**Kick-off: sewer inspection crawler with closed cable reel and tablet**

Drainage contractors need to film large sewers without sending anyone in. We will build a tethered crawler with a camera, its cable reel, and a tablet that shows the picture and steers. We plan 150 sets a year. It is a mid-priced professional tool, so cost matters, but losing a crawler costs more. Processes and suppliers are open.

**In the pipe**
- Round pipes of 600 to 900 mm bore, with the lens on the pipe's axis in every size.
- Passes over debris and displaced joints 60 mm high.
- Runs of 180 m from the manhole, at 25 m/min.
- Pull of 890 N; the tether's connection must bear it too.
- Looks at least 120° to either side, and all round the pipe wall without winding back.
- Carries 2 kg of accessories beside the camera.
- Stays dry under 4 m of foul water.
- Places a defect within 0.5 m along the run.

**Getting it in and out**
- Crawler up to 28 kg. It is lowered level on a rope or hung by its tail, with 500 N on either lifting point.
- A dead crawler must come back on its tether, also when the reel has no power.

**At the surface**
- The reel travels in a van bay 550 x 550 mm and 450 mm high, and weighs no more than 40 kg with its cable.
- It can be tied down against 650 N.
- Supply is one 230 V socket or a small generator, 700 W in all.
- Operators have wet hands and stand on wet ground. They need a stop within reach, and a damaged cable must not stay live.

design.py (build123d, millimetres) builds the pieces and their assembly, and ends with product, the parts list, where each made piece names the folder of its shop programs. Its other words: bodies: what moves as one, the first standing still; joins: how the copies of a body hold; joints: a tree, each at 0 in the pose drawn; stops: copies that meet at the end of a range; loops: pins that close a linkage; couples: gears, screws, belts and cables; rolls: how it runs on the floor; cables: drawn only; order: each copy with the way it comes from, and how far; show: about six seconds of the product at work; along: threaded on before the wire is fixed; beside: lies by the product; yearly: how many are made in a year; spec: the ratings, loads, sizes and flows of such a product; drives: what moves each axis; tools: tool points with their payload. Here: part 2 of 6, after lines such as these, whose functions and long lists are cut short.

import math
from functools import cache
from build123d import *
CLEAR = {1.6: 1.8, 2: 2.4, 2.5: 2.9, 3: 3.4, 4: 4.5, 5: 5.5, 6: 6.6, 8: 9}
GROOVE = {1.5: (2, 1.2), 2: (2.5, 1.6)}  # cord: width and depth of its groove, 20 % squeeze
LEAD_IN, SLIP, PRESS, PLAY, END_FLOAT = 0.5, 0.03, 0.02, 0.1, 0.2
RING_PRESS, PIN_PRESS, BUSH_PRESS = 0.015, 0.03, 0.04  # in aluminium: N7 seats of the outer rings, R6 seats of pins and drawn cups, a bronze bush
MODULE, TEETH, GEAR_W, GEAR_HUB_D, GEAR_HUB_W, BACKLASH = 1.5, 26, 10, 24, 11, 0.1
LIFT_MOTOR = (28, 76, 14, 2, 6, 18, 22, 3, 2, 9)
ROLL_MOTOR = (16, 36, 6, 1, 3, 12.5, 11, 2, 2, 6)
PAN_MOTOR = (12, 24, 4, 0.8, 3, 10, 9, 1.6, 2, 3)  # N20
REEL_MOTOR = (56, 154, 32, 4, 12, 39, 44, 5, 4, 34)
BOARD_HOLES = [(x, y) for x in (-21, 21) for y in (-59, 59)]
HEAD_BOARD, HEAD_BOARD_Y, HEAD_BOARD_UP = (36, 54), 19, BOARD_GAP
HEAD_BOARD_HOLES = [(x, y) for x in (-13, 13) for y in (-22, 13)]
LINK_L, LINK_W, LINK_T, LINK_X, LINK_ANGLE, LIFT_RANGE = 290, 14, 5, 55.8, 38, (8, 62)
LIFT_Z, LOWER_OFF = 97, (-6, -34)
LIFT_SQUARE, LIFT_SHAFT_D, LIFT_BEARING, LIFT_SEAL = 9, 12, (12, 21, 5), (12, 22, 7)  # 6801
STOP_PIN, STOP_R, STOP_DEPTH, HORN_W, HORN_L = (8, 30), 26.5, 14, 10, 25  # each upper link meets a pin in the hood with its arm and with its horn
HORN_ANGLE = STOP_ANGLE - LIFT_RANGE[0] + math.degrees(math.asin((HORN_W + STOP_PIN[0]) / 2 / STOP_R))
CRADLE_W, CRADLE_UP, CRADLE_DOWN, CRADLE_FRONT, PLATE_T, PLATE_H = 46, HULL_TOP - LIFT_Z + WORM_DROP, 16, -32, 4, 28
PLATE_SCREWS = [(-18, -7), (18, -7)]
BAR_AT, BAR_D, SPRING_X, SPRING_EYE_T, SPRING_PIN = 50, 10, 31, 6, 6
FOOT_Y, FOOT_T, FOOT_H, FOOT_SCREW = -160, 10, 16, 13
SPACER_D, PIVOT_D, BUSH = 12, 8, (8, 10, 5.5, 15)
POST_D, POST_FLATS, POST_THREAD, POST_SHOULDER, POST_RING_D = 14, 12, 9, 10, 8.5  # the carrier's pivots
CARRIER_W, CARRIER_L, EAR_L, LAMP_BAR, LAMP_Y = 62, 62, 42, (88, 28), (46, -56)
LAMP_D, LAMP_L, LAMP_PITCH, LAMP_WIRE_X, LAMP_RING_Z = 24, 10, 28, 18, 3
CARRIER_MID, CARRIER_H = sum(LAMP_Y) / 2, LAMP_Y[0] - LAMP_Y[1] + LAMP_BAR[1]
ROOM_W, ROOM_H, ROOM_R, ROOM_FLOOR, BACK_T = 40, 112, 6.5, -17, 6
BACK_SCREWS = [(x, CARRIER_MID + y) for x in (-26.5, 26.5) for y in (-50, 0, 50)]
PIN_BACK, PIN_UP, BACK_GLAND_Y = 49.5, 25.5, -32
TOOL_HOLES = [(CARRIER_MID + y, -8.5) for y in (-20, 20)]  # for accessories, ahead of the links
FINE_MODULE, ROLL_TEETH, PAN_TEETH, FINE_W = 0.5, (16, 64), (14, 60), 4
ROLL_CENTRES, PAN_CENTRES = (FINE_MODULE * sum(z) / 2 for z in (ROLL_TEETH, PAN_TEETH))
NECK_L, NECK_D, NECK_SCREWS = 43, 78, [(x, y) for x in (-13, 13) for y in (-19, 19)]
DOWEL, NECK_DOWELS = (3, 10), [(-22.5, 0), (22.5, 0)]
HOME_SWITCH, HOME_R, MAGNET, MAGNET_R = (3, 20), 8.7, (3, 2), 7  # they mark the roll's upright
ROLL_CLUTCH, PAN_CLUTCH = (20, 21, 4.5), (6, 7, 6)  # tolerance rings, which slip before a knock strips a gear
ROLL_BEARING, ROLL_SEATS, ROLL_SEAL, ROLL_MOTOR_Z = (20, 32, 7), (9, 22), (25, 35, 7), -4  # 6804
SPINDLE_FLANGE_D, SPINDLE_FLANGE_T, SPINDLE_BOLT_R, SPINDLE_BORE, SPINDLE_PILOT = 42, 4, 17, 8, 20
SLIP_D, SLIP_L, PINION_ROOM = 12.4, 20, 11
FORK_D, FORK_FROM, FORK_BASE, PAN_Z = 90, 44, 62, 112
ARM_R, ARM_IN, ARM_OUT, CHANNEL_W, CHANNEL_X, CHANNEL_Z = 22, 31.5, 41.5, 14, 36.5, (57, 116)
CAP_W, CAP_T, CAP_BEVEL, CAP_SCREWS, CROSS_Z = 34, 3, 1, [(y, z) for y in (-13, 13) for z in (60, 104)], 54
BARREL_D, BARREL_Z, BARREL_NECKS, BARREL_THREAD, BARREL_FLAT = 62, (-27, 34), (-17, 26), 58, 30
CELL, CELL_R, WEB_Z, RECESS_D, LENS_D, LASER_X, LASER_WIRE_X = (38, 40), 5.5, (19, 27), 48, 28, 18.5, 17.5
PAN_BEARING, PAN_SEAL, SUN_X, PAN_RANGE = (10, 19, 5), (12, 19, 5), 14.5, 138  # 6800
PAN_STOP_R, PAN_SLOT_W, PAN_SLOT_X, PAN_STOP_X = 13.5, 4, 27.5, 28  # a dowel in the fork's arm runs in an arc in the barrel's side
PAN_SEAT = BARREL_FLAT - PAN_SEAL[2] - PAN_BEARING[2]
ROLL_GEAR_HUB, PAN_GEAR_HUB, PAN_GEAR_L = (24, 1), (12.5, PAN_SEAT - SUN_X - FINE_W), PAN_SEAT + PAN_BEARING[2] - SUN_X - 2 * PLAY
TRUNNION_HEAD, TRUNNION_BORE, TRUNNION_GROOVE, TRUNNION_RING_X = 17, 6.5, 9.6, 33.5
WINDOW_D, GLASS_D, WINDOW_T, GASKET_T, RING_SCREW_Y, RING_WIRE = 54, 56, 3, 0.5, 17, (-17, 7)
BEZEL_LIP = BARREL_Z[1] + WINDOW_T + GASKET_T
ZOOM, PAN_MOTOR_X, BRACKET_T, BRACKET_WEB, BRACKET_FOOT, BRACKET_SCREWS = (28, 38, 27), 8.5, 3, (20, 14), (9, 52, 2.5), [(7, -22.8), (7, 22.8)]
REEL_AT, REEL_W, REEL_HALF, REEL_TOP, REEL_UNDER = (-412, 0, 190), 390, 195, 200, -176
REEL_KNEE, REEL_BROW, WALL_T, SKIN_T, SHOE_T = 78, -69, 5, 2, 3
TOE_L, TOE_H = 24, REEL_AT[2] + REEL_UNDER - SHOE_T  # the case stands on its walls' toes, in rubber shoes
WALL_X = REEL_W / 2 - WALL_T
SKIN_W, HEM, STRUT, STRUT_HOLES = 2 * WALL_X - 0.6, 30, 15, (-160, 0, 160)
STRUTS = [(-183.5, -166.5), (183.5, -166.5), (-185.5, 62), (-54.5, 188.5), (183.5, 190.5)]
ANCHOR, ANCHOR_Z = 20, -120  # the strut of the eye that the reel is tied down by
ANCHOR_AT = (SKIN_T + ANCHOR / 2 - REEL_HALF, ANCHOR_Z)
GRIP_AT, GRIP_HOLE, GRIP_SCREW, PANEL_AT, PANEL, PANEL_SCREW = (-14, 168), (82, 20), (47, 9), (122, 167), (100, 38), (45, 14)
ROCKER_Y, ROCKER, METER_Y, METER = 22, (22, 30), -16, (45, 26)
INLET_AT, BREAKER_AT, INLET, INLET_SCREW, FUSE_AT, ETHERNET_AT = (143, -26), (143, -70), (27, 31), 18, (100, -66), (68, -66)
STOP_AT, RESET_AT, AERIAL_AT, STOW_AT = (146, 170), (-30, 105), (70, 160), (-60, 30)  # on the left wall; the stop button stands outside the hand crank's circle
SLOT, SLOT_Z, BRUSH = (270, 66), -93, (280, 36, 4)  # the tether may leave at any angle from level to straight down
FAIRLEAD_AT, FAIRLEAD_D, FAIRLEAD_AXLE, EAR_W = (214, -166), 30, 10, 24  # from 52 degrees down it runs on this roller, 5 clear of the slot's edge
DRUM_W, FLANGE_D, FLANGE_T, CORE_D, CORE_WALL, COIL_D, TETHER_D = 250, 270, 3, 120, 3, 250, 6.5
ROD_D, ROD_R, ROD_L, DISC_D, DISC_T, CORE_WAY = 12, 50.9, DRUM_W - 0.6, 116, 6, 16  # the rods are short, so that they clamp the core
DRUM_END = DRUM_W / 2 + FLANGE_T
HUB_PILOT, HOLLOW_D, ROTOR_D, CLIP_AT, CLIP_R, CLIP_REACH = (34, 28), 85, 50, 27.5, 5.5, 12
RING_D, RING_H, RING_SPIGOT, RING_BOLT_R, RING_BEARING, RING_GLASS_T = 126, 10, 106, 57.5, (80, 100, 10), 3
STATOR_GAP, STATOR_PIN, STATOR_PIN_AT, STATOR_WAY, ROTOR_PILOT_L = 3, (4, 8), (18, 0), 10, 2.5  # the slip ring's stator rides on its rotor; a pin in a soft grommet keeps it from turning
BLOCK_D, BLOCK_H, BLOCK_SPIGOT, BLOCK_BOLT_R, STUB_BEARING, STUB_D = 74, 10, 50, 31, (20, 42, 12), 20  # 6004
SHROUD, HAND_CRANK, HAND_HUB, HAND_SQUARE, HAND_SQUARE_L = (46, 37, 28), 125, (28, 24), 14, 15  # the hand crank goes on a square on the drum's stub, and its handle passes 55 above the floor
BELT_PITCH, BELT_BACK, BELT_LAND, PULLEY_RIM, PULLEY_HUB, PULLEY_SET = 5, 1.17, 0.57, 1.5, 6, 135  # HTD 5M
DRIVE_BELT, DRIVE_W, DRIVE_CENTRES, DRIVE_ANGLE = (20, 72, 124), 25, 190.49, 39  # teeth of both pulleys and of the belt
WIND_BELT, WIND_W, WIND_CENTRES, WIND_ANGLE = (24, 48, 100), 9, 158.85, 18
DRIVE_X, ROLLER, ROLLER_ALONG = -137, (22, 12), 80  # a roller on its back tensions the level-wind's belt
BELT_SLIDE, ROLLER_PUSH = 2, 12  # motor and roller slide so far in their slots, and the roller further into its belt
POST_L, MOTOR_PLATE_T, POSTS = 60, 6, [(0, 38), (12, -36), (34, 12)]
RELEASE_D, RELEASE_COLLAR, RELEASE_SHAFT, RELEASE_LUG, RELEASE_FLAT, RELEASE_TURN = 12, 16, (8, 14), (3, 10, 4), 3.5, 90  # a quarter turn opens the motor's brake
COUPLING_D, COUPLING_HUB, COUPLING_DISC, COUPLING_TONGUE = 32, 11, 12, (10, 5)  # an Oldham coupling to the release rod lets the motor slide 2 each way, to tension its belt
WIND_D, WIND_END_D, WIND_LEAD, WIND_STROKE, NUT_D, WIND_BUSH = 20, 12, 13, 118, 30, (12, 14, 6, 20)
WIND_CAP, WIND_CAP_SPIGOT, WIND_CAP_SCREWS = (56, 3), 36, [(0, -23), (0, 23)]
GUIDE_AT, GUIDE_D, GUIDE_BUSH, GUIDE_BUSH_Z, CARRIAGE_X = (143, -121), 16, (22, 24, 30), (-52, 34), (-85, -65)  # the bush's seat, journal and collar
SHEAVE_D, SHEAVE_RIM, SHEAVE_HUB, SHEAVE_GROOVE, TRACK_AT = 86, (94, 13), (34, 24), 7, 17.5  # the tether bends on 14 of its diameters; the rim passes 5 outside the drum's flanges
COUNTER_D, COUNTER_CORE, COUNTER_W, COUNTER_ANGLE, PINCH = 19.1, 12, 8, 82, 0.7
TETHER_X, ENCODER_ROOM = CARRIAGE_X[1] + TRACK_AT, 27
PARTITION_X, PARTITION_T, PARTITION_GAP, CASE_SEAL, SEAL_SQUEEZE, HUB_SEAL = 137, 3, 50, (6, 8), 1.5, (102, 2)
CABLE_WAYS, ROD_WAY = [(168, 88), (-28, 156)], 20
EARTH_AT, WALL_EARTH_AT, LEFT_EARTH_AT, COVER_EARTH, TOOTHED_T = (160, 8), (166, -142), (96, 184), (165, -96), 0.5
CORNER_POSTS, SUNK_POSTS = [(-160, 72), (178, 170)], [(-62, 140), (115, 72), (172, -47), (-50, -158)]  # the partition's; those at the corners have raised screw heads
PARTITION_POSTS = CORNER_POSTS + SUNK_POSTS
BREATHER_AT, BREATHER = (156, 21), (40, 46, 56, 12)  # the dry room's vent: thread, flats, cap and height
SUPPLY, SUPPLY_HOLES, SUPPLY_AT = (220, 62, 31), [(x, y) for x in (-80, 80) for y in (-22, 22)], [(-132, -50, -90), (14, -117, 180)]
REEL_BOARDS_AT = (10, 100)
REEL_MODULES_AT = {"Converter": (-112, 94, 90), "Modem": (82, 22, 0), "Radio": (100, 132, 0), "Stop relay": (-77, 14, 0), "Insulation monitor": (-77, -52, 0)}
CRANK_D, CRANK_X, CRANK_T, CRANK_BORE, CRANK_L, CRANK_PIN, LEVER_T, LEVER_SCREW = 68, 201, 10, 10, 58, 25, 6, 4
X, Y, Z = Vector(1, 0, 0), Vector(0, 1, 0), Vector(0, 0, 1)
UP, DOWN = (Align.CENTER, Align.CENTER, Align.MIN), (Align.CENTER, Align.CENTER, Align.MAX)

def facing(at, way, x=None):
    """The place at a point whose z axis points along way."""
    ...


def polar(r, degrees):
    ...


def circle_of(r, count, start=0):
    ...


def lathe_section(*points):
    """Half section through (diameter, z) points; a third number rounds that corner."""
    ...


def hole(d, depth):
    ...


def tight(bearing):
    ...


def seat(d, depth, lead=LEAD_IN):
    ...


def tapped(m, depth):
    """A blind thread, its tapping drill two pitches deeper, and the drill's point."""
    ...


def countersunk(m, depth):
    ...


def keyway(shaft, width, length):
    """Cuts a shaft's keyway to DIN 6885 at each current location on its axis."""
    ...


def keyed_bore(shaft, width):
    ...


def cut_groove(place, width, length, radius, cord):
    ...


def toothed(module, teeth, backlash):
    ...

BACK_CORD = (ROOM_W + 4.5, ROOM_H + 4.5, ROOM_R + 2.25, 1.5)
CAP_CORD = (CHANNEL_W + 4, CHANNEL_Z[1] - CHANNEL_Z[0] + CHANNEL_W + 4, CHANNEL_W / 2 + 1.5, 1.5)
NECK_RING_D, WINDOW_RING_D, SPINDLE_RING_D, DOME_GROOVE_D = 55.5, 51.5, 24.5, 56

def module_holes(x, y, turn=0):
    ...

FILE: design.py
@cache
def make_lift_motor_plate():
    with BuildPart() as plate:
        with BuildSketch():
            RectangleRounded(CRADLE_W, PLATE_H, 3)
            with Locations(*PLATE_SCREWS):
                Circle(CLEAR[3] / 2, mode=Mode.SUBTRACT)
        extrude(amount=PLATE_T)
        with Locations((0, 0, PLATE_T)):  # the chamfer keeps the plate off the bearing's inner ring
            seat(LIFT_MOTOR[2] + 2 * PLAY, PLATE_T)
        with Locations(*[(x, y, PLATE_T) for x, y in circle_of(LIFT_MOTOR[6] / 2, 2)]):
            countersunk(3, PLATE_T)
    return plate.part


def link_outline(root_r):
    with BuildSketch() as outline:
        SlotCenterPoint((LINK_L / 2, 0), (0, 0), LINK_W)
        Circle(root_r)
        with Locations((LINK_L, 0)):
            Circle(LINK_W / 2 + 2)
            Circle(BUSH[1] / 2, mode=Mode.SUBTRACT)
    return outline.sketch


@cache
def make_upper_link():
    with BuildPart() as link:
        with BuildSketch():
            add(link_outline(12))
            SlotCenterPoint(polar(HORN_L / 2, -HORN_ANGLE), (0, 0), HORN_W)
            Rectangle(LIFT_SQUARE, LIFT_SQUARE, mode=Mode.SUBTRACT)
            with Locations((BAR_AT, 0)):
                Circle(LINK_W / 2 + 2)
                Circle(SPRING_PIN / 2 + PLAY, mode=Mode.SUBTRACT)
        extrude(amount=LINK_T)
    return link.part


@cache
def make_lower_link():
    with BuildPart() as link:
        with BuildSketch():
            add(link_outline(LINK_W / 2 + 2))
            Circle(BUSH[1] / 2, mode=Mode.SUBTRACT)
        extrude(amount=LINK_T)
    return link.part


BAR_END, BAR_THREAD = LINK_X + LINK_T + 7.5, 10


@cache
def make_spring_bar():
    half = [(BAR_D, SPRING_X - SPRING_EYE_T / 2 - PLAY), (SPRING_PIN, SPRING_X - SPRING_EYE_T / 2 - PLAY), (SPRING_PIN, BAR_END - 0.8), (SPRING_PIN - 1.6, BAR_END), (0, BAR_END)]
    with BuildPart() as bar:
        revolve(lathe_section(*[(d, -z) for d, z in half[::-1]], *half), Axis.Z)
    return bar.part


@cache
def make_spring_foot():
    with BuildPart() as foot:
        with BuildSketch(Plane.YZ) as outline:
            Rectangle(2 * FOOT_SCREW + 10, 6, align=(Align.CENTER, Align.MIN))
            Rectangle(12, FOOT_H, align=(Align.CENTER, Align.MIN))
            with Locations((0, FOOT_H)):
                Circle(6)
            fillet(outline.vertices().filter_by(lambda v: abs(v.Y - 6) < 0.01 and abs(v.X) < 7), 3.2)
        extrude(amount=FOOT_T / 2, both=True)
        with Locations((0, -FOOT_SCREW, 6), (0, FOOT_SCREW, 6)):
            hole(CLEAR[4], 6)
        with Locations(facing((FOOT_T / 2, 0, FOOT_H), X)):
            hole(5, FOOT_T)
    return foot.part


CARRIER_PINS = [(PIN_UP, -PIN_BACK), (PIN_UP + LOWER_OFF[1], -PIN_BACK - LOWER_OFF[0])]
LAMPS = [(k * LAMP_PITCH, y) for y in LAMP_Y for k in (-1, 0, 1)]


@cache
def make_carrier():
    with BuildPart() as carrier:
        with BuildSketch():
            with Locations((0, CARRIER_MID)):
                RectangleRounded(CARRIER_W, CARRIER_H, 5)
        extrude(amount=-CARRIER_L)
        with BuildSketch() as front:  # the lamp bars above and below the camera
            with Locations((0, CARRIER_MID)):
                Rectangle(CARRIER_W, LAMP_Y[0] - LAMP_Y[1])
            with Locations(*[(0, y) for y in LAMP_Y]):
                SlotOverall(*LAMP_BAR)
            fillet(front.vertices().filter_by(lambda v: abs(abs(v.X) - CARRIER_W / 2) < 0.01), 6.5)
        extrude(amount=-EAR_L)
        with Locations(*LAMPS):
            seat(LAMP_D, LAMP_L)
        with Locations(*[(k * LAMP_WIRE_X, y, -LAMP_L) for y in LAMP_Y for k in (-1, 0, 1)]):
            hole(3, -ROOM_FLOOR - LAMP_L)
        with BuildSketch(Plane.XY.offset(ROOM_FLOOR)):
            with Locations((0, CARRIER_MID)):
                RectangleRounded(ROOM_W, ROOM_H, ROOM_R)
        extrude(amount=-CARRIER_L, mode=Mode.SUBTRACT)
        cut_groove(facing((0, CARRIER_MID, -CARRIER_L), -Z), *BACK_CORD)
        seat(SLIP_D + 2 * SLIP, -ROOM_FLOOR, 0.3)
        with Locations(facing((0, -ROLL_CENTRES, ROOM_FLOOR), -Z)):
            hole(ROLL_MOTOR[0] + 1, ROLL_MOTOR_Z - ROOM_FLOOR)
            hole(ROLL_MOTOR[2] + PLAY, -ROOM_FLOOR)
        with Locations(*[(x, y - ROLL_CENTRES) for x, y in circle_of(ROLL_MOTOR[6] / 2, 2)]):
            countersunk(2, -ROLL_MOTOR_Z)
        with Locations(*NECK_SCREWS):
            hole(CLEAR[3], -ROOM_FLOOR)
        with Locations(*NECK_DOWELS):
            seat(DOWEL[0], DOWEL[1] / 2 + 1, 0.3)
        with Locations((0, HOME_R)):
            hole(HOME_SWITCH[0] + PLAY, -ROOM_FLOOR)
        with Locations(*[facing((x, HEAD_BOARD_Y + y, ROOM_FLOOR), -Z) for x, y in HEAD_BOARD_HOLES]):
            tapped(3, 7)
        with Locations(*[facing((x, y, -CARRIER_L), -Z) for x, y in BACK_SCREWS]):
            tapped(3, 7)
        with Locations(*[facing((s * CARRIER_W / 2, y, z), s * X) for s in (1, -1) for y, z in CARRIER_PINS]):
            hole(POST_RING_D + 1.5, GROOVE[1.5][1])
            hole(6, CARRIER_W / 2)  # M6
        with Locations(*[facing((s * CARRIER_W / 2, y, z), s * X) for s in (1, -1) for y, z in TOOL_HOLES]):
            tapped(5, 10)
    return carrier.part


@cache
def make_carrier_cover():
    with BuildPart() as cover:
        with BuildSketch():
            with Locations((0, CARRIER_MID)):
                RectangleRounded(CARRIER_W, CARRIER_H, 5)
            with Locations((0, BACK_GLAND_Y)):
                Circle(12 / 2, mode=Mode.SUBTRACT)  # M12 x 1.5 for the gland
        extrude(amount=BACK_T)
        with Locations(*[(x, y, BACK_T) for x, y in BACK_SCREWS]):
            countersunk(3, BACK_T)
    return cover.part


# ---- Camera head


def cut_ring_groove(place, d):
    with BuildSketch() as groove:
        Circle(d / 2 + GROOVE[1.5][0] / 2)
        Circle(d / 2 - GROOVE[1.5][0] / 2, mode=Mode.SUBTRACT)
    extrude(place * groove.sketch, amount=-GROOVE[1.5][1], mode=Mode.SUBTRACT)


SEAL_Z = ROLL_SEATS[1] + ROLL_BEARING[2] + 1


def roll_housing_blank():
    rear, front, od, seal = ROLL_SEATS[0], ROLL_SEATS[1], tight(ROLL_BEARING), ROLL_SEAL[1]
    mouth = SEAL_Z + ROLL_SEAL[2]
    with BuildPart() as blank:
        revolve(lathe_section((38, 0), (CARRIER_W, 0), (CARRIER_W, 16, 10), (NECK_D, 34, 10), (NECK_D, NECK_L - 1), (NECK_D - 2, NECK_L), (SPINDLE_FLANGE_D + 2, NECK_L), (SPINDLE_FLANGE_D + 2, mouth), (seal + 1, mouth), (seal, mouth - LEAD_IN), (seal, SEAL_Z), (od + 1, SEAL_Z), (od, SEAL_Z - LEAD_IN), (od, front), (od - 3, front), (od - 3, rear + ROLL_BEARING[2]), (od, rear + ROLL_BEARING[2]), (od, rear + LEAD_IN), (od + 1, rear), (38, rear)), Axis.Z)
    return blank.part


@cache
def make_roll_housing():
    with BuildPart() as housing:
        add(roll_housing_blank())
        cut_ring_groove(facing((0, 0, 0), -Z), NECK_RING_D)
        with Locations(facing((0, -ROLL_CENTRES, 0), -Z)):
            hole(PINION_ROOM, ROLL_SEATS[0])  # room for the pinion
        with Locations(*[facing((x, y, 0), -Z) for x, y in NECK_SCREWS]):
            tapped(3, 9)
        with Locations(*[facing((x, y, 0), -Z) for x, y in NECK_DOWELS]):
            seat(DOWEL[0] + SLIP, DOWEL[1] / 2 + 1, 0.3)
    return housing.part


ROLL_GEAR_Z, SPINDLE_END = ROLL_SEATS[0] - FINE_W - 1, 0.7


@cache
def make_roll_spindle():
    d, flange, shoulder = ROLL_BEARING[0], FORK_FROM - SPINDLE_FLANGE_T, ROLL_SEATS[1] + ROLL_BEARING[2]
    with BuildPart() as spindle:
        clip = [(d, ROLL_GEAR_Z - 1.3), (19, ROLL_GEAR_Z - 1.3), (19, ROLL_GEAR_Z), (d, ROLL_GEAR_Z)]  # DIN 471 groove
        revolve(lathe_section((SPINDLE_BORE, SPINDLE_END), (d - 1, SPINDLE_END), (d, SPINDLE_END + LEAD_IN), *clip, (d, shoulder), (ROLL_SEAL[0] - 1.5, shoulder), (ROLL_SEAL[0], shoulder + 1.5), (ROLL_SEAL[0], flange), (SPINDLE_FLANGE_D, flange), (SPINDLE_FLANGE_D, FORK_FROM), (SPINDLE_PILOT - 2 * SLIP, FORK_FROM), (SPINDLE_PILOT - 2 * SLIP, FORK_FROM + 2.5), (SPINDLE_PILOT - 1, FORK_FROM + 3), (SPINDLE_BORE, FORK_FROM + 3)), Axis.Z)
        with Locations(*[facing((x, y, flange), -Z) for x, y in circle_of(SPINDLE_BOLT_R, 4, 45)]):
            countersunk(3, SPINDLE_FLANGE_T)
        with Locations(facing((0, MAGNET_R, SPINDLE_END), -Z)):
            hole(MAGNET[0] + PLAY, MAGNET[1])
    return spindle.part


def fine_gear(teeth, hub_d, hub_l):
    with BuildPart() as gear:
        extrude(toothed(FINE_MODULE, teeth, BACKLASH / 2), amount=FINE_W, dir=Z)
        Cylinder(hub_d / 2, FINE_W + hub_l, align=UP)
    return gear.part


@cache
def make_roll_gear():  # on a tolerance ring, between the bearing and a circlip
    with BuildPart() as gear:
        add(fine_gear(ROLL_TEETH[1], *ROLL_GEAR_HUB))
        with Locations((0, 0, FINE_W + ROLL_GEAR_HUB[1])):
            seat(ROLL_CLUTCH[1], FINE_W + ROLL_GEAR_HUB[1], 0.3)
    return gear.part


@cache
def make_pan_gear():  # its journal is bonded into the bearing; a tolerance ring on the trunnion holds it still
    journal = PAN_BEARING[0] - SLIP
    with BuildPart() as gear:
        add(fine_gear(PAN_TEETH[1], *PAN_GEAR_HUB))
        revolve(lathe_section((0, 0), (journal, 0), (journal, PAN_GEAR_L - 0.3), (journal - 0.6, PAN_GEAR_L), (0, PAN_GEAR_L)), Axis.Z)
        with Locations((0, 0, PAN_GEAR_L)):
            seat(PAN_CLUTCH[1], PAN_GEAR_L, 0.3)
    return gear.part


def fork_blank():
    with BuildPart() as blank:
        with BuildSketch(Plane.XZ):
            with BuildLine():
                Polyline((FORK_D / 2 - 5, PAN_Z + ARM_R), (0, PAN_Z + ARM_R), (0, FORK_FROM), (FORK_D / 2 - 2, FORK_FROM), (FORK_D / 2, FORK_FROM + 2), (FORK_D / 2, PAN_Z))
                TangentArc((FORK_D / 2, PAN_Z), (FORK_D / 2 - 5, PAN_Z + ARM_R), tangent=(0, 1))
            make_face()
        revolve(axis=Axis.Z)
        with Locations(facing((0, 0, FORK_FROM), -Z)):
            seat(SPINDLE_PILOT, 3.5)
            hole(14, CROSS_Z + 5 - FORK_FROM)
    return blank.part


def fork_side():
    with BuildSketch() as side:
        with Locations((0, FORK_BASE)):
            Rectangle(FORK_D + 30, FORK_BASE, align=(Align.CENTER, Align.MAX))
        SlotCenterPoint((0, FORK_BASE + ARM_R), (0, PAN_Z), 2 * ARM_R - 0.5)
        fillet(side.vertices().filter_by(lambda v: abs(v.Y - FORK_BASE) < 0.01 and abs(v.X) < ARM_R + 1), 12)
    return side.sketch


def fork_gap():
    with BuildSketch() as gap:
        with Locations((0, FORK_BASE)):
            RectangleRounded(2 * ARM_IN, 2 * PAN_Z, 8.5, align=(Align.CENTER, Align.MIN))
    return gap.sketch


@cache
def make_fork():
    with BuildPart() as fork:
        add(fork_blank())
        extrude(Plane.YZ * fork_side(), amount=ARM_OUT, both=True, mode=Mode.INTERSECT)
        extrude(Plane.XZ * fork_gap(), amount=FORK_D, both=True, mode=Mode.SUBTRACT)
        cut_ring_groove(facing((0, 0, FORK_FROM), -Z), SPINDLE_RING_D)
        with Locations(*[facing((x, y, FORK_FROM), -Z) for x, y in circle_of(SPINDLE_BOLT_R, 4, 45)]):
            tapped(3, 7)
        for s in (1, -1):  # cable channels under the caps
            with BuildSketch(Plane.YZ.offset(s * CHANNEL_X)):
                SlotCenterPoint((0, sum(CHANNEL_Z) / 2), (0, CHANNEL_Z[1]), CHANNEL_W)
            extrude(amount=s * CHANNEL_W, mode=Mode.SUBTRACT)
            cut_groove(facing((s * ARM_OUT, 0, sum(CHANNEL_Z) / 2), s * X), *CAP_CORD)
            with Locations(facing((s * CHANNEL_X, 0, PAN_Z), s * X)):
                seat(PAN_SEAL[0], CHANNEL_X - ARM_IN)
            with Locations(*[facing((s * ARM_OUT, y, z), s * X) for y, z in CAP_SCREWS]):
                tapped(2.5, 6)
        with Locations(facing((-CHANNEL_X, 0, CROSS_Z), -X)):
            hole(6, CHANNEL_X)
        with Locations(facing((CHANNEL_X, 0, PAN_Z - PAN_STOP_R), X)):
            hole(DOWEL[0] + SLIP, CHANNEL_X - ARM_IN)
    return fork.part


@cache
def make_fork_cap():
    with BuildPart() as cap:
        with BuildSketch() as outline:
            with Locations((0, FORK_FROM + 1.5 - PAN_Z)):
                Rectangle(CAP_W, PAN_Z - FORK_FROM - 1.5, align=(Align.CENTER, Align.MIN))
            fillet(outline.vertices().group_by(Axis.Y)[0], 12)
            Circle(CAP_W / 2)
        extrude(amount=CAP_T)
        chamfer(cap.edges().group_by(Axis.Z)[-1], CAP_BEVEL)
        with Locations(*[(y, z - PAN_Z, CAP_T) for y, z in CAP_SCREWS]):
            countersunk(2.5, CAP_T)
    return cap.part


TRUNNION_SHOULDER, TRUNNION_TOP = PAN_SEAT + PAN_BEARING[2], ARM_OUT - PLAY


def trunnion(bore, *tip):
    """Slides through the fork's arm on an O-ring; the flats of its head lie in the channel, and the cap keeps it in."""
    d, near, far = PAN_SEAL[0] - SLIP, TRUNNION_RING_X - GROOVE[1.5][0] / 2, TRUNNION_RING_X + GROOVE[1.5][0] / 2
    groove = [(d, near), (TRUNNION_GROOVE, near), (TRUNNION_GROOVE, far), (d, far)]
    with BuildPart() as pin:
        revolve(lathe_section(*tip, (tip[-1][0], TRUNNION_SHOULDER), (d - 0.6, TRUNNION_SHOULDER), (d, TRUNNION_SHOULDER + LEAD_IN), *groove, (d, CHANNEL_X), (TRUNNION_HEAD, CHANNEL_X), (TRUNNION_HEAD, TRUNNION_TOP), (bore, TRUNNION_TOP)), Axis.Z)
        Box(CHANNEL_W - PLAY, 20, 4 * CHANNEL_X, mode=Mode.INTERSECT)
    return pin.part


@cache
def make_gear_trunnion():
    start, d = SUN_X + 2, PAN_CLUTCH[0]
    with BuildPart() as pin:
        add(trunnion(0, (0, start), (d - 1, start), (d, start + 1)))
        with Locations((0, 0, TRUNNION_TOP)):  # a screw in here draws it out
            tapped(4, 6)
    return pin.part


@cache
def make_cable_trunnion():
    with BuildPart() as pin:
        add(trunnion(TRUNNION_BORE, (TRUNNION_BORE, PAN_SEAT), (PAN_BEARING[0] - 1, PAN_SEAT), (PAN_BEARING[0] - SLIP, PAN_SEAT + LEAD_IN)))
        with Locations((0, 0, CHANNEL_X + 1.5)):  # the cores turn into the channel here
            Box(TRUNNION_BORE + 0.5, TRUNNION_HEAD, ARM_OUT, align=UP, mode=Mode.SUBTRACT)
    return pin.part


def barrel_blank():
    (rear, front), (back, fore), thread = BARREL_Z, BARREL_NECKS, BARREL_THREAD
    with BuildPart() as blank:  # both ends are threaded M58 x 1
        revolve(lathe_section((LENS_D + 2 * PLAY, rear), (thread - 1.6, rear), (thread, rear + 0.8), (thread, back - 3), (DOME_GROOVE_D, back - 3), (DOME_GROOVE_D, back - 1), (thread, back - 1), (thread, back), (BARREL_D, back), (BARREL_D, fore), (thread - 1.6, fore), (thread - 1.6, fore + 2), (thread, fore + 2), (thread, front - 0.8), (thread - 1.6, front), (RECESS_D, front), (RECESS_D, WEB_Z[1]), (LENS_D + 2 * PLAY, WEB_Z[1])), Axis.Z)
    return blank.part


def pan_slot():
    """The fork's dowel meets its ends at the pan's limits; seen from the right, with z along x."""
    half = PAN_RANGE - 2 * math.degrees(math.asin((PAN_SLOT_W - DOWEL[0]) / 4 / PAN_STOP_R))
    with BuildSketch() as slot:
        with BuildLine(mode=Mode.PRIVATE) as path:
            CenterArc((0, 0), PAN_STOP_R, 180 - half, 2 * half)
        SlotArc(path.edges()[0], PAN_SLOT_W)
    return slot.sketch


@cache
def make_barrel():
    with BuildPart() as barrel:
        add(barrel_blank())
        with BuildSketch(Plane.XY.offset(WEB_Z[0])):
            RectangleRounded(*CELL, CELL_R)
        extrude(amount=BARREL_Z[0] - WEB_Z[0], mode=Mode.SUBTRACT)
        cut_ring_groove(Pos(0, 0, BARREL_Z[1]), WINDOW_RING_D)
        with Locations(*[facing((s * BARREL_FLAT, 0, 0), s * X) for s in (1, -1)]):
            Box(30, 26, 5, align=UP, mode=Mode.SUBTRACT)
            seat(tight(PAN_BEARING), BARREL_FLAT - PAN_SEAT, 0.3)
            hole(PAN_BEARING[1] - 2, BARREL_FLAT)
        with Locations((0, -RING_SCREW_Y, WEB_Z[1]), (0, RING_SCREW_Y, WEB_Z[1])):
            hole(CLEAR[2], WEB_Z[1] - WEB_Z[0])
        with Locations((-LASER_X, 0, WEB_Z[1]), (LASER_X, 0, WEB_Z[1])):
            hole(6.1, 7)
        with Locations((-LASER_WIRE_X, 0, WEB_Z[1]), (LASER_WIRE_X, 0, WEB_Z[1])):
            hole(2.5, WEB_Z[1] - WEB_Z[0])
        extrude(facing((PAN_SLOT_X, 0, 0), X, Z) * pan_slot(), amount=BARREL_D / 2 - PAN_SLOT_X, dir=X, mode=Mode.SUBTRACT)
        with Locations(*[facing((x, y, BARREL_Z[0]), -Z) for x, y in BRACKET_SCREWS]):
            tapped(2, 4.5)
        with Locations((*RING_WIRE, WEB_Z[1])):
            hole(5, WEB_Z[1] - WEB_Z[0])
    return barrel.part


@cache
def make_bezel():
    start, lip, thread = BARREL_NECKS[1] + 0.2, BEZEL_LIP, BARREL_THREAD
    with BuildPart() as bezel:  # M58 x 1, clamps the window on its O-ring
        revolve(lathe_section((thread, start), (BARREL_D, start), (BARREL_D, lip + 0.5), (BARREL_D - 3, lip + 2), (WINDOW_D - 2, lip + 2), (WINDOW_D - 4, lip + 1), (WINDOW_D - 4, lip), (thread + 0.4, lip), (thread + 0.4, lip - 2), (thread, lip - 2)), Axis.Z)
    return bezel.part


@cache
def make_dome():
    mouth, floor, thread = BARREL_NECKS[0], BARREL_Z[0] - 3, BARREL_THREAD
    with BuildPart() as dome:  # M58 x 1, seals on the O-ring in its plain mouth
        revolve(lathe_section((thread + 1, mouth), (thread + 0.2, mouth - 0.7), (thread + 0.2, mouth - 4), (thread, mouth - 4), (thread, floor + 2), (thread + 0.4, floor + 2), (thread + 0.4, floor), (44, floor), (44, floor - 6), (0, floor - 6), (0, floor - 11), (BARREL_D, floor - 11, 11), (BARREL_D, mouth)), Axis.Z)
    return dome.part


def folded(points, thickness):
    """Section of a sheet whose outer face runs through the points, turning left; each bend has one thickness of radius inside."""
    outer = [Vector(p) for p in points]
    ways = [(b - a).normalized() for a, b in zip(outer, outer[1:])]
    normals = [Vector(-w.Y, w.X) for w in ways]
    inner = [p + (a + b) * (thickness / (1 + a.dot(b))) for p, a, b in zip(outer, normals[:1] + normals, normals + normals[-1:])]
    with BuildSketch() as section:
        Polygon(*[(p.X, p.Y) for p in outer + inner[::-1]], align=None)
        for corners, radius in ((outer[1:-1], 2 * thickness), (inner[1:-1], thickness)):
            fillet([section.vertices().sort_by_distance(p)[0] for p in corners], radius)
    return section.sketch


@cache
def make_pan_bracket():  # its foot lies on the barrel's rear face and its bore takes the motor's boss, which sets the pan gears' centres
    front, rear = PAN_MOTOR_X + BRACKET_T, BARREL_Z[0]
    with BuildPart() as bracket:
        with BuildSketch(Plane.XY.offset(rear)):
            with Locations((front, 0)):
                RectangleRounded(*BRACKET_FOOT[:2], 3, align=(Align.MAX, Align.CENTER))
        extrude(amount=-BRACKET_FOOT[2])
        with Locations((front, 0, rear)):
            Box(BRACKET_T, *BRACKET_WEB, align=(Align.MAX, Align.CENTER, Align.MIN))
        with Locations(*[facing((x, y, rear - BRACKET_FOOT[2]), -Z) for x, y in BRACKET_SCREWS]):
            countersunk(2, BRACKET_FOOT[2])
        with Locations(facing((front, 0, -PAN_CENTRES), X)):  # N20 motor face
            hole(PAN_MOTOR[2] + SLIP, BRACKET_T)
            with Locations(*circle_of(PAN_MOTOR[6] / 2, 2)):
                hole(CLEAR[1.6], BRACKET_T)
    return bracket.part


# ---- Reel

WIND_AT, REEL_MOTOR_AT = polar(WIND_CENTRES, WIND_ANGLE), polar(DRIVE_CENTRES, DRIVE_ANGLE)
POST_AT = [tuple((Location(REEL_MOTOR_AT, DRIVE_ANGLE) * Pos(p)).position)[:2] for p in POSTS]
COUNTER_AT = tuple(Vector(GUIDE_AT) + polar((SHEAVE_D + COUNTER_D) / 2 + TETHER_D - PINCH, COUNTER_ANGLE))[:2]
PANEL_SCREWS, GRIP_SCREWS = ([(a * y, b * z) for a in (-1, 1) for b in (-1, 1)] for y, z in (PANEL_SCREW, GRIP_SCREW))
INLET_SCREWS = [(-INLET_SCREW, 0), (INLET_SCREW, 0)]
RING_WAY = polar(RING_BOLT_R, 270)


def pitch_radius(teeth):
    return teeth * BELT_PITCH / 2 / math.pi


ROLLER_WAY = WIND_ANGLE - math.degrees(math.acos((pitch_radius(WIND_BELT[0]) - pitch_radius(WIND_BELT[1])) / WIND_CENTRES))
ROLLER_AT = tuple((Rot(0, 0, ROLLER_WAY) * Pos(pitch_radius(WIND_BELT[0]) + BELT_BACK + ROLLER[0] / 2, ROLLER_ALONG)).position)[:2]


def wall_outline():
    toe = REEL_UNDER - TOE_H
    with BuildSketch() as outline:
        half = [(REEL_HALF - TOE_L - TOE_H, REEL_UNDER), (REEL_HALF - TOE_L, toe), (REEL_HALF, toe)]
        Polygon(*[(-y, z) for y, z in half[::-1]], *half, (REEL_HALF, REEL_TOP), (REEL_BROW, REEL_TOP), (-REEL_HALF, REEL_KNEE), align=None)
        fillet(outline.vertices(), 4)
        SlotCenterPoint((REEL_HALF, FAIRLEAD_AT[1]), FAIRLEAD_AT, EAR_W)  # the fairlead's ear
        with Locations(GRIP_AT):
            RectangleRounded(*GRIP_HOLE, 4, mode=Mode.SUBTRACT)
            with Locations(*GRIP_SCREWS):
                Circle(4 / 2, mode=Mode.SUBTRACT)
        with Locations(*STRUTS, ANCHOR_AT, GUIDE_AT, FAIRLEAD_AT):
            Circle(CLEAR[6] / 2, mode=Mode.SUBTRACT)
    return outline.sketch


@cache
def make_right_wall():
    with BuildPart() as wall:
        with BuildSketch():
            add(wall_outline())
            Circle(RING_SPIGOT / 2 + 2 * PLAY, mode=Mode.SUBTRACT)
            with Locations(PANEL_AT):
                RectangleRounded(PANEL[0] - 20, PANEL[1] - 6, 3, mode=Mode.SUBTRACT)
                with Locations(*PANEL_SCREWS):
                    Circle(3 / 2, mode=Mode.SUBTRACT)
            with Locations(INLET_AT, BREAKER_AT):
                RectangleRounded(*INLET, 2, mode=Mode.SUBTRACT)  # IEC 60320 C14 inlet with fuse; residual-current breaker
                with Locations(*INLET_SCREWS):
                    Circle(3 / 2, mode=Mode.SUBTRACT)
            with Locations(FUSE_AT, ETHERNET_AT):
                Circle(12 / 2, mode=Mode.SUBTRACT)  # M12 x 1
            with Locations(*circle_of(RING_BOLT_R, 4, 45)):
                Circle(4 / 2, mode=Mode.SUBTRACT)
            with Locations(RING_WAY):
                Circle(2.5, mode=Mode.SUBTRACT)
            for points, d in (([REEL_MOTOR_AT], WIND_BUSH[1]), ([BREATHER_AT], BREATHER[0] + 2 * PLAY), (CORNER_POSTS, CLEAR[4])):
                with Locations(*points):
                    Circle(d / 2, mode=Mode.SUBTRACT)
        extrude(amount=WALL_T)
        with Locations(*[(y, z, WALL_T) for y, z in [*SUNK_POSTS, WALL_EARTH_AT]]):
            countersunk(4, WALL_T)
    return wall.part


@cache
def make_left_wall():
    with BuildPart() as wall:
        with BuildSketch():
            add(wall_outline())
            Circle(BLOCK_SPIGOT / 2 + 2 * PLAY, mode=Mode.SUBTRACT)
            with Locations(*circle_of(BLOCK_BOLT_R, 4, 45)):
                Circle(5 / 2, mode=Mode.SUBTRACT)
            with Locations(WIND_AT):
                Circle(WIND_CAP_SPIGOT / 2 + 2 * PLAY, mode=Mode.SUBTRACT)
                with Locations(*WIND_CAP_SCREWS):
                    Circle(4 / 2, mode=Mode.SUBTRACT)
            with Locations(STOP_AT):
                Circle(22.3 / 2, mode=Mode.SUBTRACT)  # 22 mm push button
            with Locations(RESET_AT):
                Circle(16.2 / 2, mode=Mode.SUBTRACT)  # 16 mm push button
            for at, m in ((AERIAL_AT, 12), (STOW_AT, 6)):
                with Locations(at):
                    Circle(m / 2, mode=Mode.SUBTRACT)
            with Locations(*POST_AT):  # the belts are tensioned here
                SlotCenterToCenter(2 * BELT_SLIDE, CLEAR[6], rotation=DRIVE_ANGLE, mode=Mode.SUBTRACT)
            with Locations(Vector(ROLLER_AT) + polar((BELT_SLIDE - ROLLER_PUSH) / 2, ROLLER_WAY)):
                SlotCenterToCenter(BELT_SLIDE + ROLLER_PUSH, CLEAR[6], rotation=ROLLER_WAY, mode=Mode.SUBTRACT)
        extrude(amount=WALL_T)
        with Locations(facing((*LEFT_EARTH_AT, 0), -Z)):
            countersunk(4, WALL_T)
    return wall.part


@cache
def make_strut():
    with BuildPart() as strut:
        Box(2 * WALL_X, STRUT, STRUT)
        with Locations(*[facing((s * WALL_X, 0, 0), s * X) for s in (1, -1)]):
            tapped(6, 13)
        with Locations(*[(x, 0, STRUT / 2) for x in STRUT_HOLES]):
            hole(4, STRUT)
    return strut.part


@cache
def make_anchor_strut():
    with BuildPart() as strut:
        Box(2 * WALL_X, ANCHOR, ANCHOR)
        with Locations(*[facing((s * WALL_X, 0, 0), s * X) for s in (1, -1)]):
            tapped(6, 13)
        with Locations(facing((0, -ANCHOR / 2, 0), -Y)):
            hole(8, ANCHOR)
    return strut.part


FRONT_PATH = [(REEL_BROW + HEM, REEL_TOP - SKIN_T), (REEL_BROW - SKIN_T, REEL_TOP - SKIN_T), (-REEL_HALF, REEL_KNEE), (-REEL_HALF, REEL_UNDER), (HEM - REEL_HALF, REEL_UNDER)]
TOP_PATH = [(REEL_HALF - HEM, REEL_UNDER), (REEL_HALF, REEL_UNDER), (REEL_HALF, REEL_TOP), (REEL_BROW - SKIN_T, REEL_TOP)]


def strut_holes(*struts):
    with Locations(*[(x, y, z) for x in STRUT_HOLES for y, z in struts]):
        Cylinder(CLEAR[4] / 2, STRUT + 6 * SKIN_T, mode=Mode.SUBTRACT)

def earth_hole(side):  # for a flush self-clinching stud
    with Locations(facing((COVER_EARTH[0], side * REEL_HALF, COVER_EARTH[1]), side * Y)):
        hole(4, SKIN_T)


@cache
def make_front_cover():
    with BuildPart() as cover:
        extrude(Plane.YZ * folded(FRONT_PATH, SKIN_T), amount=SKIN_W / 2, both=True)
        strut_holes(STRUTS[0], STRUTS[3])
        earth_hole(-1)
        with Locations(facing((0, -REEL_HALF, ANCHOR_Z), -Y)):
            hole(CLEAR[8], SKIN_T)
    return cover.part


@cache
def make_top_cover():
    with BuildPart() as cover:
        extrude(Plane.YZ * folded(TOP_PATH, SKIN_T), amount=SKIN_W / 2, both=True)
        strut_holes(STRUTS[1], STRUTS[3], STRUTS[4])
        earth_hole(1)
        with BuildSketch(Plane.XZ.offset(-REEL_HALF)):  # the tether's way out
            with Locations((0, SLOT_Z)):
                RectangleRounded(*SLOT, 8)
        extrude(amount=SKIN_T, mode=Mode.SUBTRACT)
    return cover.part


@cache
def make_drip_tray():  # the floor of the case, with drain holes
    with BuildPart() as tray:
        with BuildSketch():
            RectangleRounded(SKIN_W, 2 * REEL_HALF - 8, 4)
            with Locations(*[(x, y) for x in STRUT_HOLES for y, z in STRUTS[:2]]):
                Circle(CLEAR[4] / 2, mode=Mode.SUBTRACT)
            with GridLocations(80, 80, 3, 3):
                Circle(4, mode=Mode.SUBTRACT)
        extrude(amount=SKIN_T)
    return tray.part


@cache
def make_switch_panel():
    with BuildPart() as panel:
        with BuildSketch():
            RectangleRounded(*PANEL, 3)
            for y, cut_out in ((ROCKER_Y, ROCKER), (METER_Y, METER)):
                with Locations((y, 0)):
                    Rectangle(*cut_out, mode=Mode.SUBTRACT)
            with Locations(*PANEL_SCREWS):
                Circle(CLEAR[3] / 2, mode=Mode.SUBTRACT)
        extrude(amount=SKIN_T)
    return panel.part


REEL_BOARD_HOLES = [(REEL_BOARDS_AT[0] - y, REEL_BOARDS_AT[1] + x) for x, y in BOARD_HOLES]
REEL_MODULE_HOLES = [p for at in REEL_MODULES_AT.values() for p in module_holes(*at)]
SUPPLY_SCREWS = [tuple((Location((y, z), turn) * Pos(p)).position)[:2] for y, z, turn in SUPPLY_AT for p in SUPPLY_HOLES]


def room_outline(gap):
    """The inside of the covers less a gap, notched round the struts."""
    side, top, hem = REEL_HALF - SKIN_T - gap, REEL_TOP - SKIN_T - gap, REEL_HALF - HEM - gap
    floor = [(hem, REEL_UNDER + gap), (hem, REEL_UNDER + SKIN_T + gap), (side, REEL_UNDER + SKIN_T + gap)]
    drop = (SKIN_T + gap) * math.tan(math.radians(22.5))  # at both ends of the brow
    brow = [(REEL_BROW + HEM + gap, top), (REEL_BROW + HEM + gap, top - SKIN_T), (REEL_BROW - SKIN_T + drop, top - SKIN_T), (-side, REEL_KNEE - drop)]
    with BuildSketch() as room:
        Polygon(*[(-y, z) for y, z in floor[::-1]], *floor, (side, top), *brow, align=None)
        for (y, z), size in [*[(at, STRUT) for at in STRUTS], (ANCHOR_AT, ANCHOR)]:
            out = [math.copysign(STRUT, c) * (abs(c) > 160) for c in (y, z)]  # each notch is open to the cover beside it
            with Locations((y + out[0] / 2, z + out[1] / 2)):
                Rectangle(*[size + 2 * gap + abs(c) for c in out], mode=Mode.SUBTRACT)
    return room.sketch


@cache
def make_partition():  # carries and cools the electrics, and shuts their room off from the wet drum
    with BuildPart() as wall:
        with BuildSketch():
            add(room_outline(1))
            Circle(HOLLOW_D / 2 + 1, mode=Mode.SUBTRACT)
            for points, d in (([*PARTITION_POSTS, *SUPPLY_SCREWS, EARTH_AT], CLEAR[4]), ([*REEL_BOARD_HOLES, *REEL_MODULE_HOLES], 3), (CABLE_WAYS, CORE_WAY), ([GUIDE_AT], ROD_WAY), ([WIND_AT, REEL_MOTOR_AT], WIND_BUSH[1])):
                with Locations(*points):
                    Circle(d / 2, mode=Mode.SUBTRACT)
        extrude(amount=PARTITION_T)
    return wall.part


@cache
def make_case_seal():  # covers and struts squeeze its edge, on the partition and on the right wall
    with BuildPart() as seal:
        with BuildSketch():
            add(room_outline(-SEAL_SQUEEZE))
            add(room_outline(CASE_SEAL[0] - SEAL_SQUEEZE), mode=Mode.SUBTRACT)
            with Locations(GRIP_AT):
                RectangleRounded(*GRIP_HOLE, 4, mode=Mode.SUBTRACT)
        extrude(amount=CASE_SEAL[1])
    return seal.part


@cache
def make_hub_seal():  # a greased lip on the drum's hollow hub
    with BuildPart() as seal:
        with BuildSketch():
            Circle(HUB_SEAL[0] / 2)
            Circle(HOLLOW_D / 2 - 0.3, mode=Mode.SUBTRACT)
        extrude(amount=HUB_SEAL[1])
    return seal.part


RODS = circle_of(ROD_R, 4, 45)
ROTOR_SCREWS = [(0, -22), (0, 22)]


@cache
def make_drum_flange():
    with BuildPart() as flange:
        with BuildSketch():
            Circle(FLANGE_D / 2)
            with Locations(*RODS, (CLIP_AT, CLIP_REACH)):
                Circle(CLEAR[5] / 2, mode=Mode.SUBTRACT)
            Circle(HUB_PILOT[0] / 2 + 2 * PLAY, mode=Mode.SUBTRACT)
            with Locations(*ROTOR_SCREWS):
                Circle(CLEAR[3] / 2, mode=Mode.SUBTRACT)
            with PolarLocations(97, 6):
                Circle(22, mode=Mode.SUBTRACT)
        extrude(amount=FLANGE_T)
    return flange.part


CORE_WAY_Z = DRUM_W / 2 - 14


@cache
def make_drum_core():
    with BuildPart() as core:
        Cylinder(CORE_D / 2, DRUM_W)
        Cylinder(CORE_D / 2 - CORE_WALL, DRUM_W, mode=Mode.SUBTRACT)
        with Locations(facing((CORE_D / 2, 0, CORE_WAY_Z), X)):
            hole(CORE_WAY, 2 * CORE_WALL)  # the tether's inner end
    return core.part


@cache
def make_drum_rod():
    with BuildPart() as rod:
        Cylinder(ROD_D / 2, ROD_L)
        with Locations(*[facing((0, 0, s * ROD_L / 2), s * Z) for s in (1, -1)]):
            tapped(5, 12.5)
    return rod.part


@cache
def make_guide_rod():
    with BuildPart() as rod:
        Cylinder(GUIDE_D / 2, 2 * WALL_X)
        with Locations(*[facing((0, 0, s * WALL_X), s * Z) for s in (1, -1)]):
            tapped(6, 13)
    return rod.part


@cache
def make_hollow_hub():
    d, end = RING_BEARING[0], WALL_X + RING_BEARING[2] - DRUM_END
    with BuildPart() as hub:
        revolve(lathe_section((d - 10, 0), (DISC_D, 0), (DISC_D, DISC_T), (HOLLOW_D, DISC_T, 2), (HOLLOW_D, WALL_X - DRUM_END), (d, WALL_X - DRUM_END), (d, end - LEAD_IN), (d - 1, end), (d - 10, end)), Axis.Z)
        with Locations(*[(x, y, DISC_T) for x, y in RODS]):
            countersunk(5, DISC_T)
    return hub.part


HUB_BOSS = -DRIVE_X - DRUM_END


@cache
def make_drive_hub():
    with BuildPart() as hub:
        d, length = HUB_PILOT  # reaches into the drum, to give stub and key their length
        revolve(lathe_section((0, -length), (d - 1, -length), (d, LEAD_IN - length), (d, 0), (DISC_D, 0), (DISC_D, DISC_T), (40, DISC_T), (40, HUB_BOSS), (0, HUB_BOSS)), Axis.Z)
        extrude(keyed_bore(STUB_D, 6), amount=length, both=True, mode=Mode.SUBTRACT)
        with Locations(*[(x, y, DISC_T) for x, y in RODS]):
            countersunk(5, DISC_T)
    return hub.part


DRIVE_L, WIND_L = (width + 4 * PULLEY_RIM for width in (DRIVE_W, WIND_W))
WIND_X = DRIVE_X - DRIVE_L - PULLEY_HUB
STUB_SEAT = WIND_L - WIND_X + 2
STUB_HEAD, STUB_CLIP = DRUM_END - HUB_PILOT[1], STUB_SEAT + STUB_BEARING[2]
STUB_KEY = (STUB_HEAD + 5, STUB_SEAT - 6)


@cache
def make_drum_stub():
    square = STUB_CLIP + 3.5
    clip, end = [(STUB_D, STUB_CLIP), (19, STUB_CLIP), (19, STUB_CLIP + 1.3), (STUB_D - 2 * PLAY, STUB_CLIP + 1.3)], square + HAND_SQUARE_L  # DIN 471 groove
    with BuildPart() as stub:
        revolve(lathe_section((0, STUB_HEAD - 3), (STUB_D + 5.5, STUB_HEAD - 3), (STUB_D + 5.5, STUB_HEAD), (STUB_D, STUB_HEAD), *clip, (STUB_D - 2 * PLAY, square - 1), (STUB_D - 2, square), (STUB_D - 2, end - 1), (STUB_D - 4, end), (0, end)), Axis.Z)
        with Locations((0, 0, sum(STUB_KEY) / 2)):
            keyway(STUB_D, 6, STUB_KEY[1] - STUB_KEY[0])
        with BuildSketch(Plane.XY.offset(square)):
            Circle(STUB_D)
            Rectangle(HAND_SQUARE - PLAY, HAND_SQUARE - PLAY, mode=Mode.SUBTRACT)
        extrude(amount=HAND_SQUARE_L, mode=Mode.SUBTRACT)
    return stub.part


@cache
def make_bearing_ring():
    bore, od, width = RING_BEARING[0], tight(RING_BEARING), RING_BEARING[2]
    with BuildPart() as ring:
        revolve(lathe_section((od + 1, -WALL_T), (RING_SPIGOT - 1, -WALL_T), (RING_SPIGOT, LEAD_IN - WALL_T), (RING_SPIGOT, 0), (RING_D, 0), (RING_D, RING_H - 1), (RING_D - 2, RING_H), (bore + 4, RING_H), (bore + 4, width - WALL_T + 1), (od - 5, width - WALL_T + 1), (od - 5, width - WALL_T), (od, width - WALL_T), (od, LEAD_IN - WALL_T)), Axis.Z)
        with Locations(*[(x, y, RING_H) for x, y in circle_of(RING_BOLT_R, 4, 45)]):
            hole(CLEAR[4], RING_H)
        with Locations((*RING_WAY, RING_H)):
            hole(5.5, RING_H)
        with BuildSketch(Plane.XY.offset(RING_H)):  # the slip ring's leads
            SlotCenterPoint((0, RING_WAY[1] + 10), RING_WAY, 6)
        extrude(amount=-3.4, mode=Mode.SUBTRACT)
    return ring.part


@cache
def make_ring_window():
    with BuildPart() as window:
        with BuildSketch():
            Circle(RING_D / 2 - 1)
            with Locations(*circle_of(RING_BOLT_R, 4, 45)):
                Circle(CLEAR[4] / 2, mode=Mode.SUBTRACT)
            with Locations(STATOR_PIN_AT):
                Circle(STATOR_WAY / 2, mode=Mode.SUBTRACT)
        extrude(amount=RING_GLASS_T)
    return window.part


@cache
def make_bearing_block():  # its tube shrouds the stub's square
    od, top, (tube, bore, end) = tight(STUB_BEARING), STUB_CLIP - REEL_W / 2, SHROUD
    with BuildPart() as block:
        revolve(lathe_section((od + 1, -WALL_T), (BLOCK_SPIGOT - 1, -WALL_T), (BLOCK_SPIGOT, LEAD_IN - WALL_T), (BLOCK_SPIGOT, 0), (BLOCK_D, 0), (BLOCK_D, BLOCK_H - 1), (BLOCK_D - 2, BLOCK_H), (tube, BLOCK_H, 1), (tube, end - 1), (tube - 2, end), (bore, end), (bore, top), (od, top), (od, LEAD_IN - WALL_T)), Axis.Z)
        with Locations(*[(x, y, BLOCK_H) for x, y in circle_of(BLOCK_BOLT_R, 4, 45)]):
            hole(CLEAR[5], BLOCK_H)
    return block.part


@cache
def make_level_wind_cap():  # with it off, a new belt passes round the screw's end
    (d, thick), spigot = WIND_CAP, WIND_CAP_SPIGOT
    with BuildPart() as cap:
        revolve(lathe_section((WIND_BUSH[1], -WALL_T), (spigot - 1, -WALL_T), (spigot, LEAD_IN - WALL_T), (spigot, 0), (d, 0), (d, thick - 1), (d - 2, thick), (WIND_BUSH[1], thick)), Axis.Z)
        with Locations(*[(x, y, thick) for x, y in WIND_CAP_SCREWS]):
            hole(CLEAR[4], thick)
    return cap.part


@cache
def make_reel_motor_plate():
    with BuildPart() as plate:
        with BuildSketch() as outline:
            Polygon((-30, -20), (4, -44.5), (19, -44.5), (44, 16), (8, 47), (-8, 47), (-30, 20), align=None)
            fillet(outline.vertices(), 6)
            Circle(REEL_MOTOR[2] / 2 + 2 * PLAY, mode=Mode.SUBTRACT)
            with Locations(*POSTS):
                Circle(CLEAR[6] / 2, mode=Mode.SUBTRACT)
            with Locations(*circle_of(REEL_MOTOR[6] / 2, 4, 45)):
                Circle(CLEAR[5] / 2, mode=Mode.SUBTRACT)
        extrude(amount=MOTOR_PLATE_T)
    return plate.part


CARRIAGE_T = CARRIAGE_X[1] - CARRIAGE_X[0]
ENCODER_SCREWS = [(COUNTER_AT[0] + y, COUNTER_AT[1] + z) for y, z in circle_of(9, 2)]
NUT_SCREWS = [(WIND_AT[0] + y, WIND_AT[1] + z) for y, z in circle_of(20, 2, 110)]


@cache
def make_carriage():
    with BuildPart() as carriage:
        with BuildSketch() as outline:
            Polygon((125, -139), (161, -139), (172, -60), (172, 76), (143, 76), (130, 60), (140, 0), (133, -62), align=None)  # its upper corner passes 6 under the drive belt
            fillet(outline.vertices(), 8)
        extrude(amount=CARRIAGE_T)
        for at, d in ((WIND_AT, NUT_D + 2 * PLAY), (GUIDE_AT, GUIDE_BUSH[0])):
            with Locations(facing((*at, 0), -Z)):
                seat(d, CARRIAGE_T, 0.3)
        with Locations(facing((*COUNTER_AT, 0), -Z)):
            hole(ENCODER_ROOM, CARRIAGE_T - 4)
            hole(10, CARRIAGE_T)
        with Locations(*[(*p, CARRIAGE_T) for p in ENCODER_SCREWS]):
            hole(CLEAR[3], 4)
        with Locations(*[(*p, CARRIAGE_T) for p in NUT_SCREWS]):
            hole(4, CARRIAGE_T)
    return carriage.part


@cache
def make_guide_bush():  # slides on the guide rod, and is the sheave's journal
    (fit_d, journal, collar), (start, end), bore, top = GUIDE_BUSH, GUIDE_BUSH_Z, GUIDE_D + PLAY, SHEAVE_HUB[1] + END_FLOAT
    with BuildPart() as bush:
        revolve(lathe_section((bore, start), (fit_d - 1, start), (fit_d - 1, -CARRIAGE_T), (fit_d + BUSH_PRESS, 1 - CARRIAGE_T), (fit_d + BUSH_PRESS, 0), (journal - PLAY, 0), (journal - PLAY, top), (collar, top), (collar, end), (bore, end)), Axis.Z)
    return bush.part


@cache
def make_tether_sheave():  # takes the tether's pull, so that the encoder bears only the pinch
    (rim, width), (hub, length), middle = SHEAVE_RIM, SHEAVE_HUB, TRACK_AT - PLAY
    with BuildPart() as sheave:
        revolve(lathe_section((GUIDE_BUSH[1], 0), (hub, 0), (hub, length - width, 2), (rim, length - width), (rim, length), (GUIDE_BUSH[1], length)), Axis.Z)
        with BuildSketch(Plane.XZ):
            with Locations((SHEAVE_D / 2 + SHEAVE_GROOVE, middle)):
                SlotOverall(2 * SHEAVE_GROOVE, SHEAVE_GROOVE)
        revolve(axis=Axis.Z, mode=Mode.SUBTRACT)
    return sheave.part


COUNTER_HUB, COUNTER_SET = (16, 9), 5


@cache
def make_counter_wheel():
    (d, hub), end = COUNTER_HUB, COUNTER_HUB[1] + COUNTER_W
    with BuildPart() as wheel:
        revolve(lathe_section((6, 0), (d, 0), (d, hub), (COUNTER_CORE, hub), (COUNTER_CORE, end - LEAD_IN), (COUNTER_CORE - 1, end), (6, end)), Axis.Z)
        with Locations(facing((d / 2, 0, COUNTER_SET), X)):
            hole(3, d / 2)
    return wheel.part


@cache
def make_counter_tyre():  # 60 mm of tether a turn; it presses the tether on the sheave
    with BuildPart() as tyre:
        with BuildSketch():
            Circle(COUNTER_D / 2)
            Circle(COUNTER_CORE / 2 - 0.3, mode=Mode.SUBTRACT)  # stretched onto the wheel
        extrude(amount=COUNTER_W)
    return tyre.part


MOTOR_FACE = POST_L + MOTOR_PLATE_T - WALL_X
MOTOR_BACK = MOTOR_FACE + REEL_MOTOR[1] + REEL_MOTOR[9]
COUPLING_X = MOTOR_BACK + RELEASE_SHAFT[1] + END_FLOAT
RELEASE_START, RELEASE_END = COUPLING_X + COUPLING_DISC + END_FLOAT, CRANK_X + CRANK_T - 0.3
RELEASE_COLLAR_X = (PARTITION_X + PARTITION_T + 1 + END_FLOAT, WALL_X - 1 - END_FLOAT)
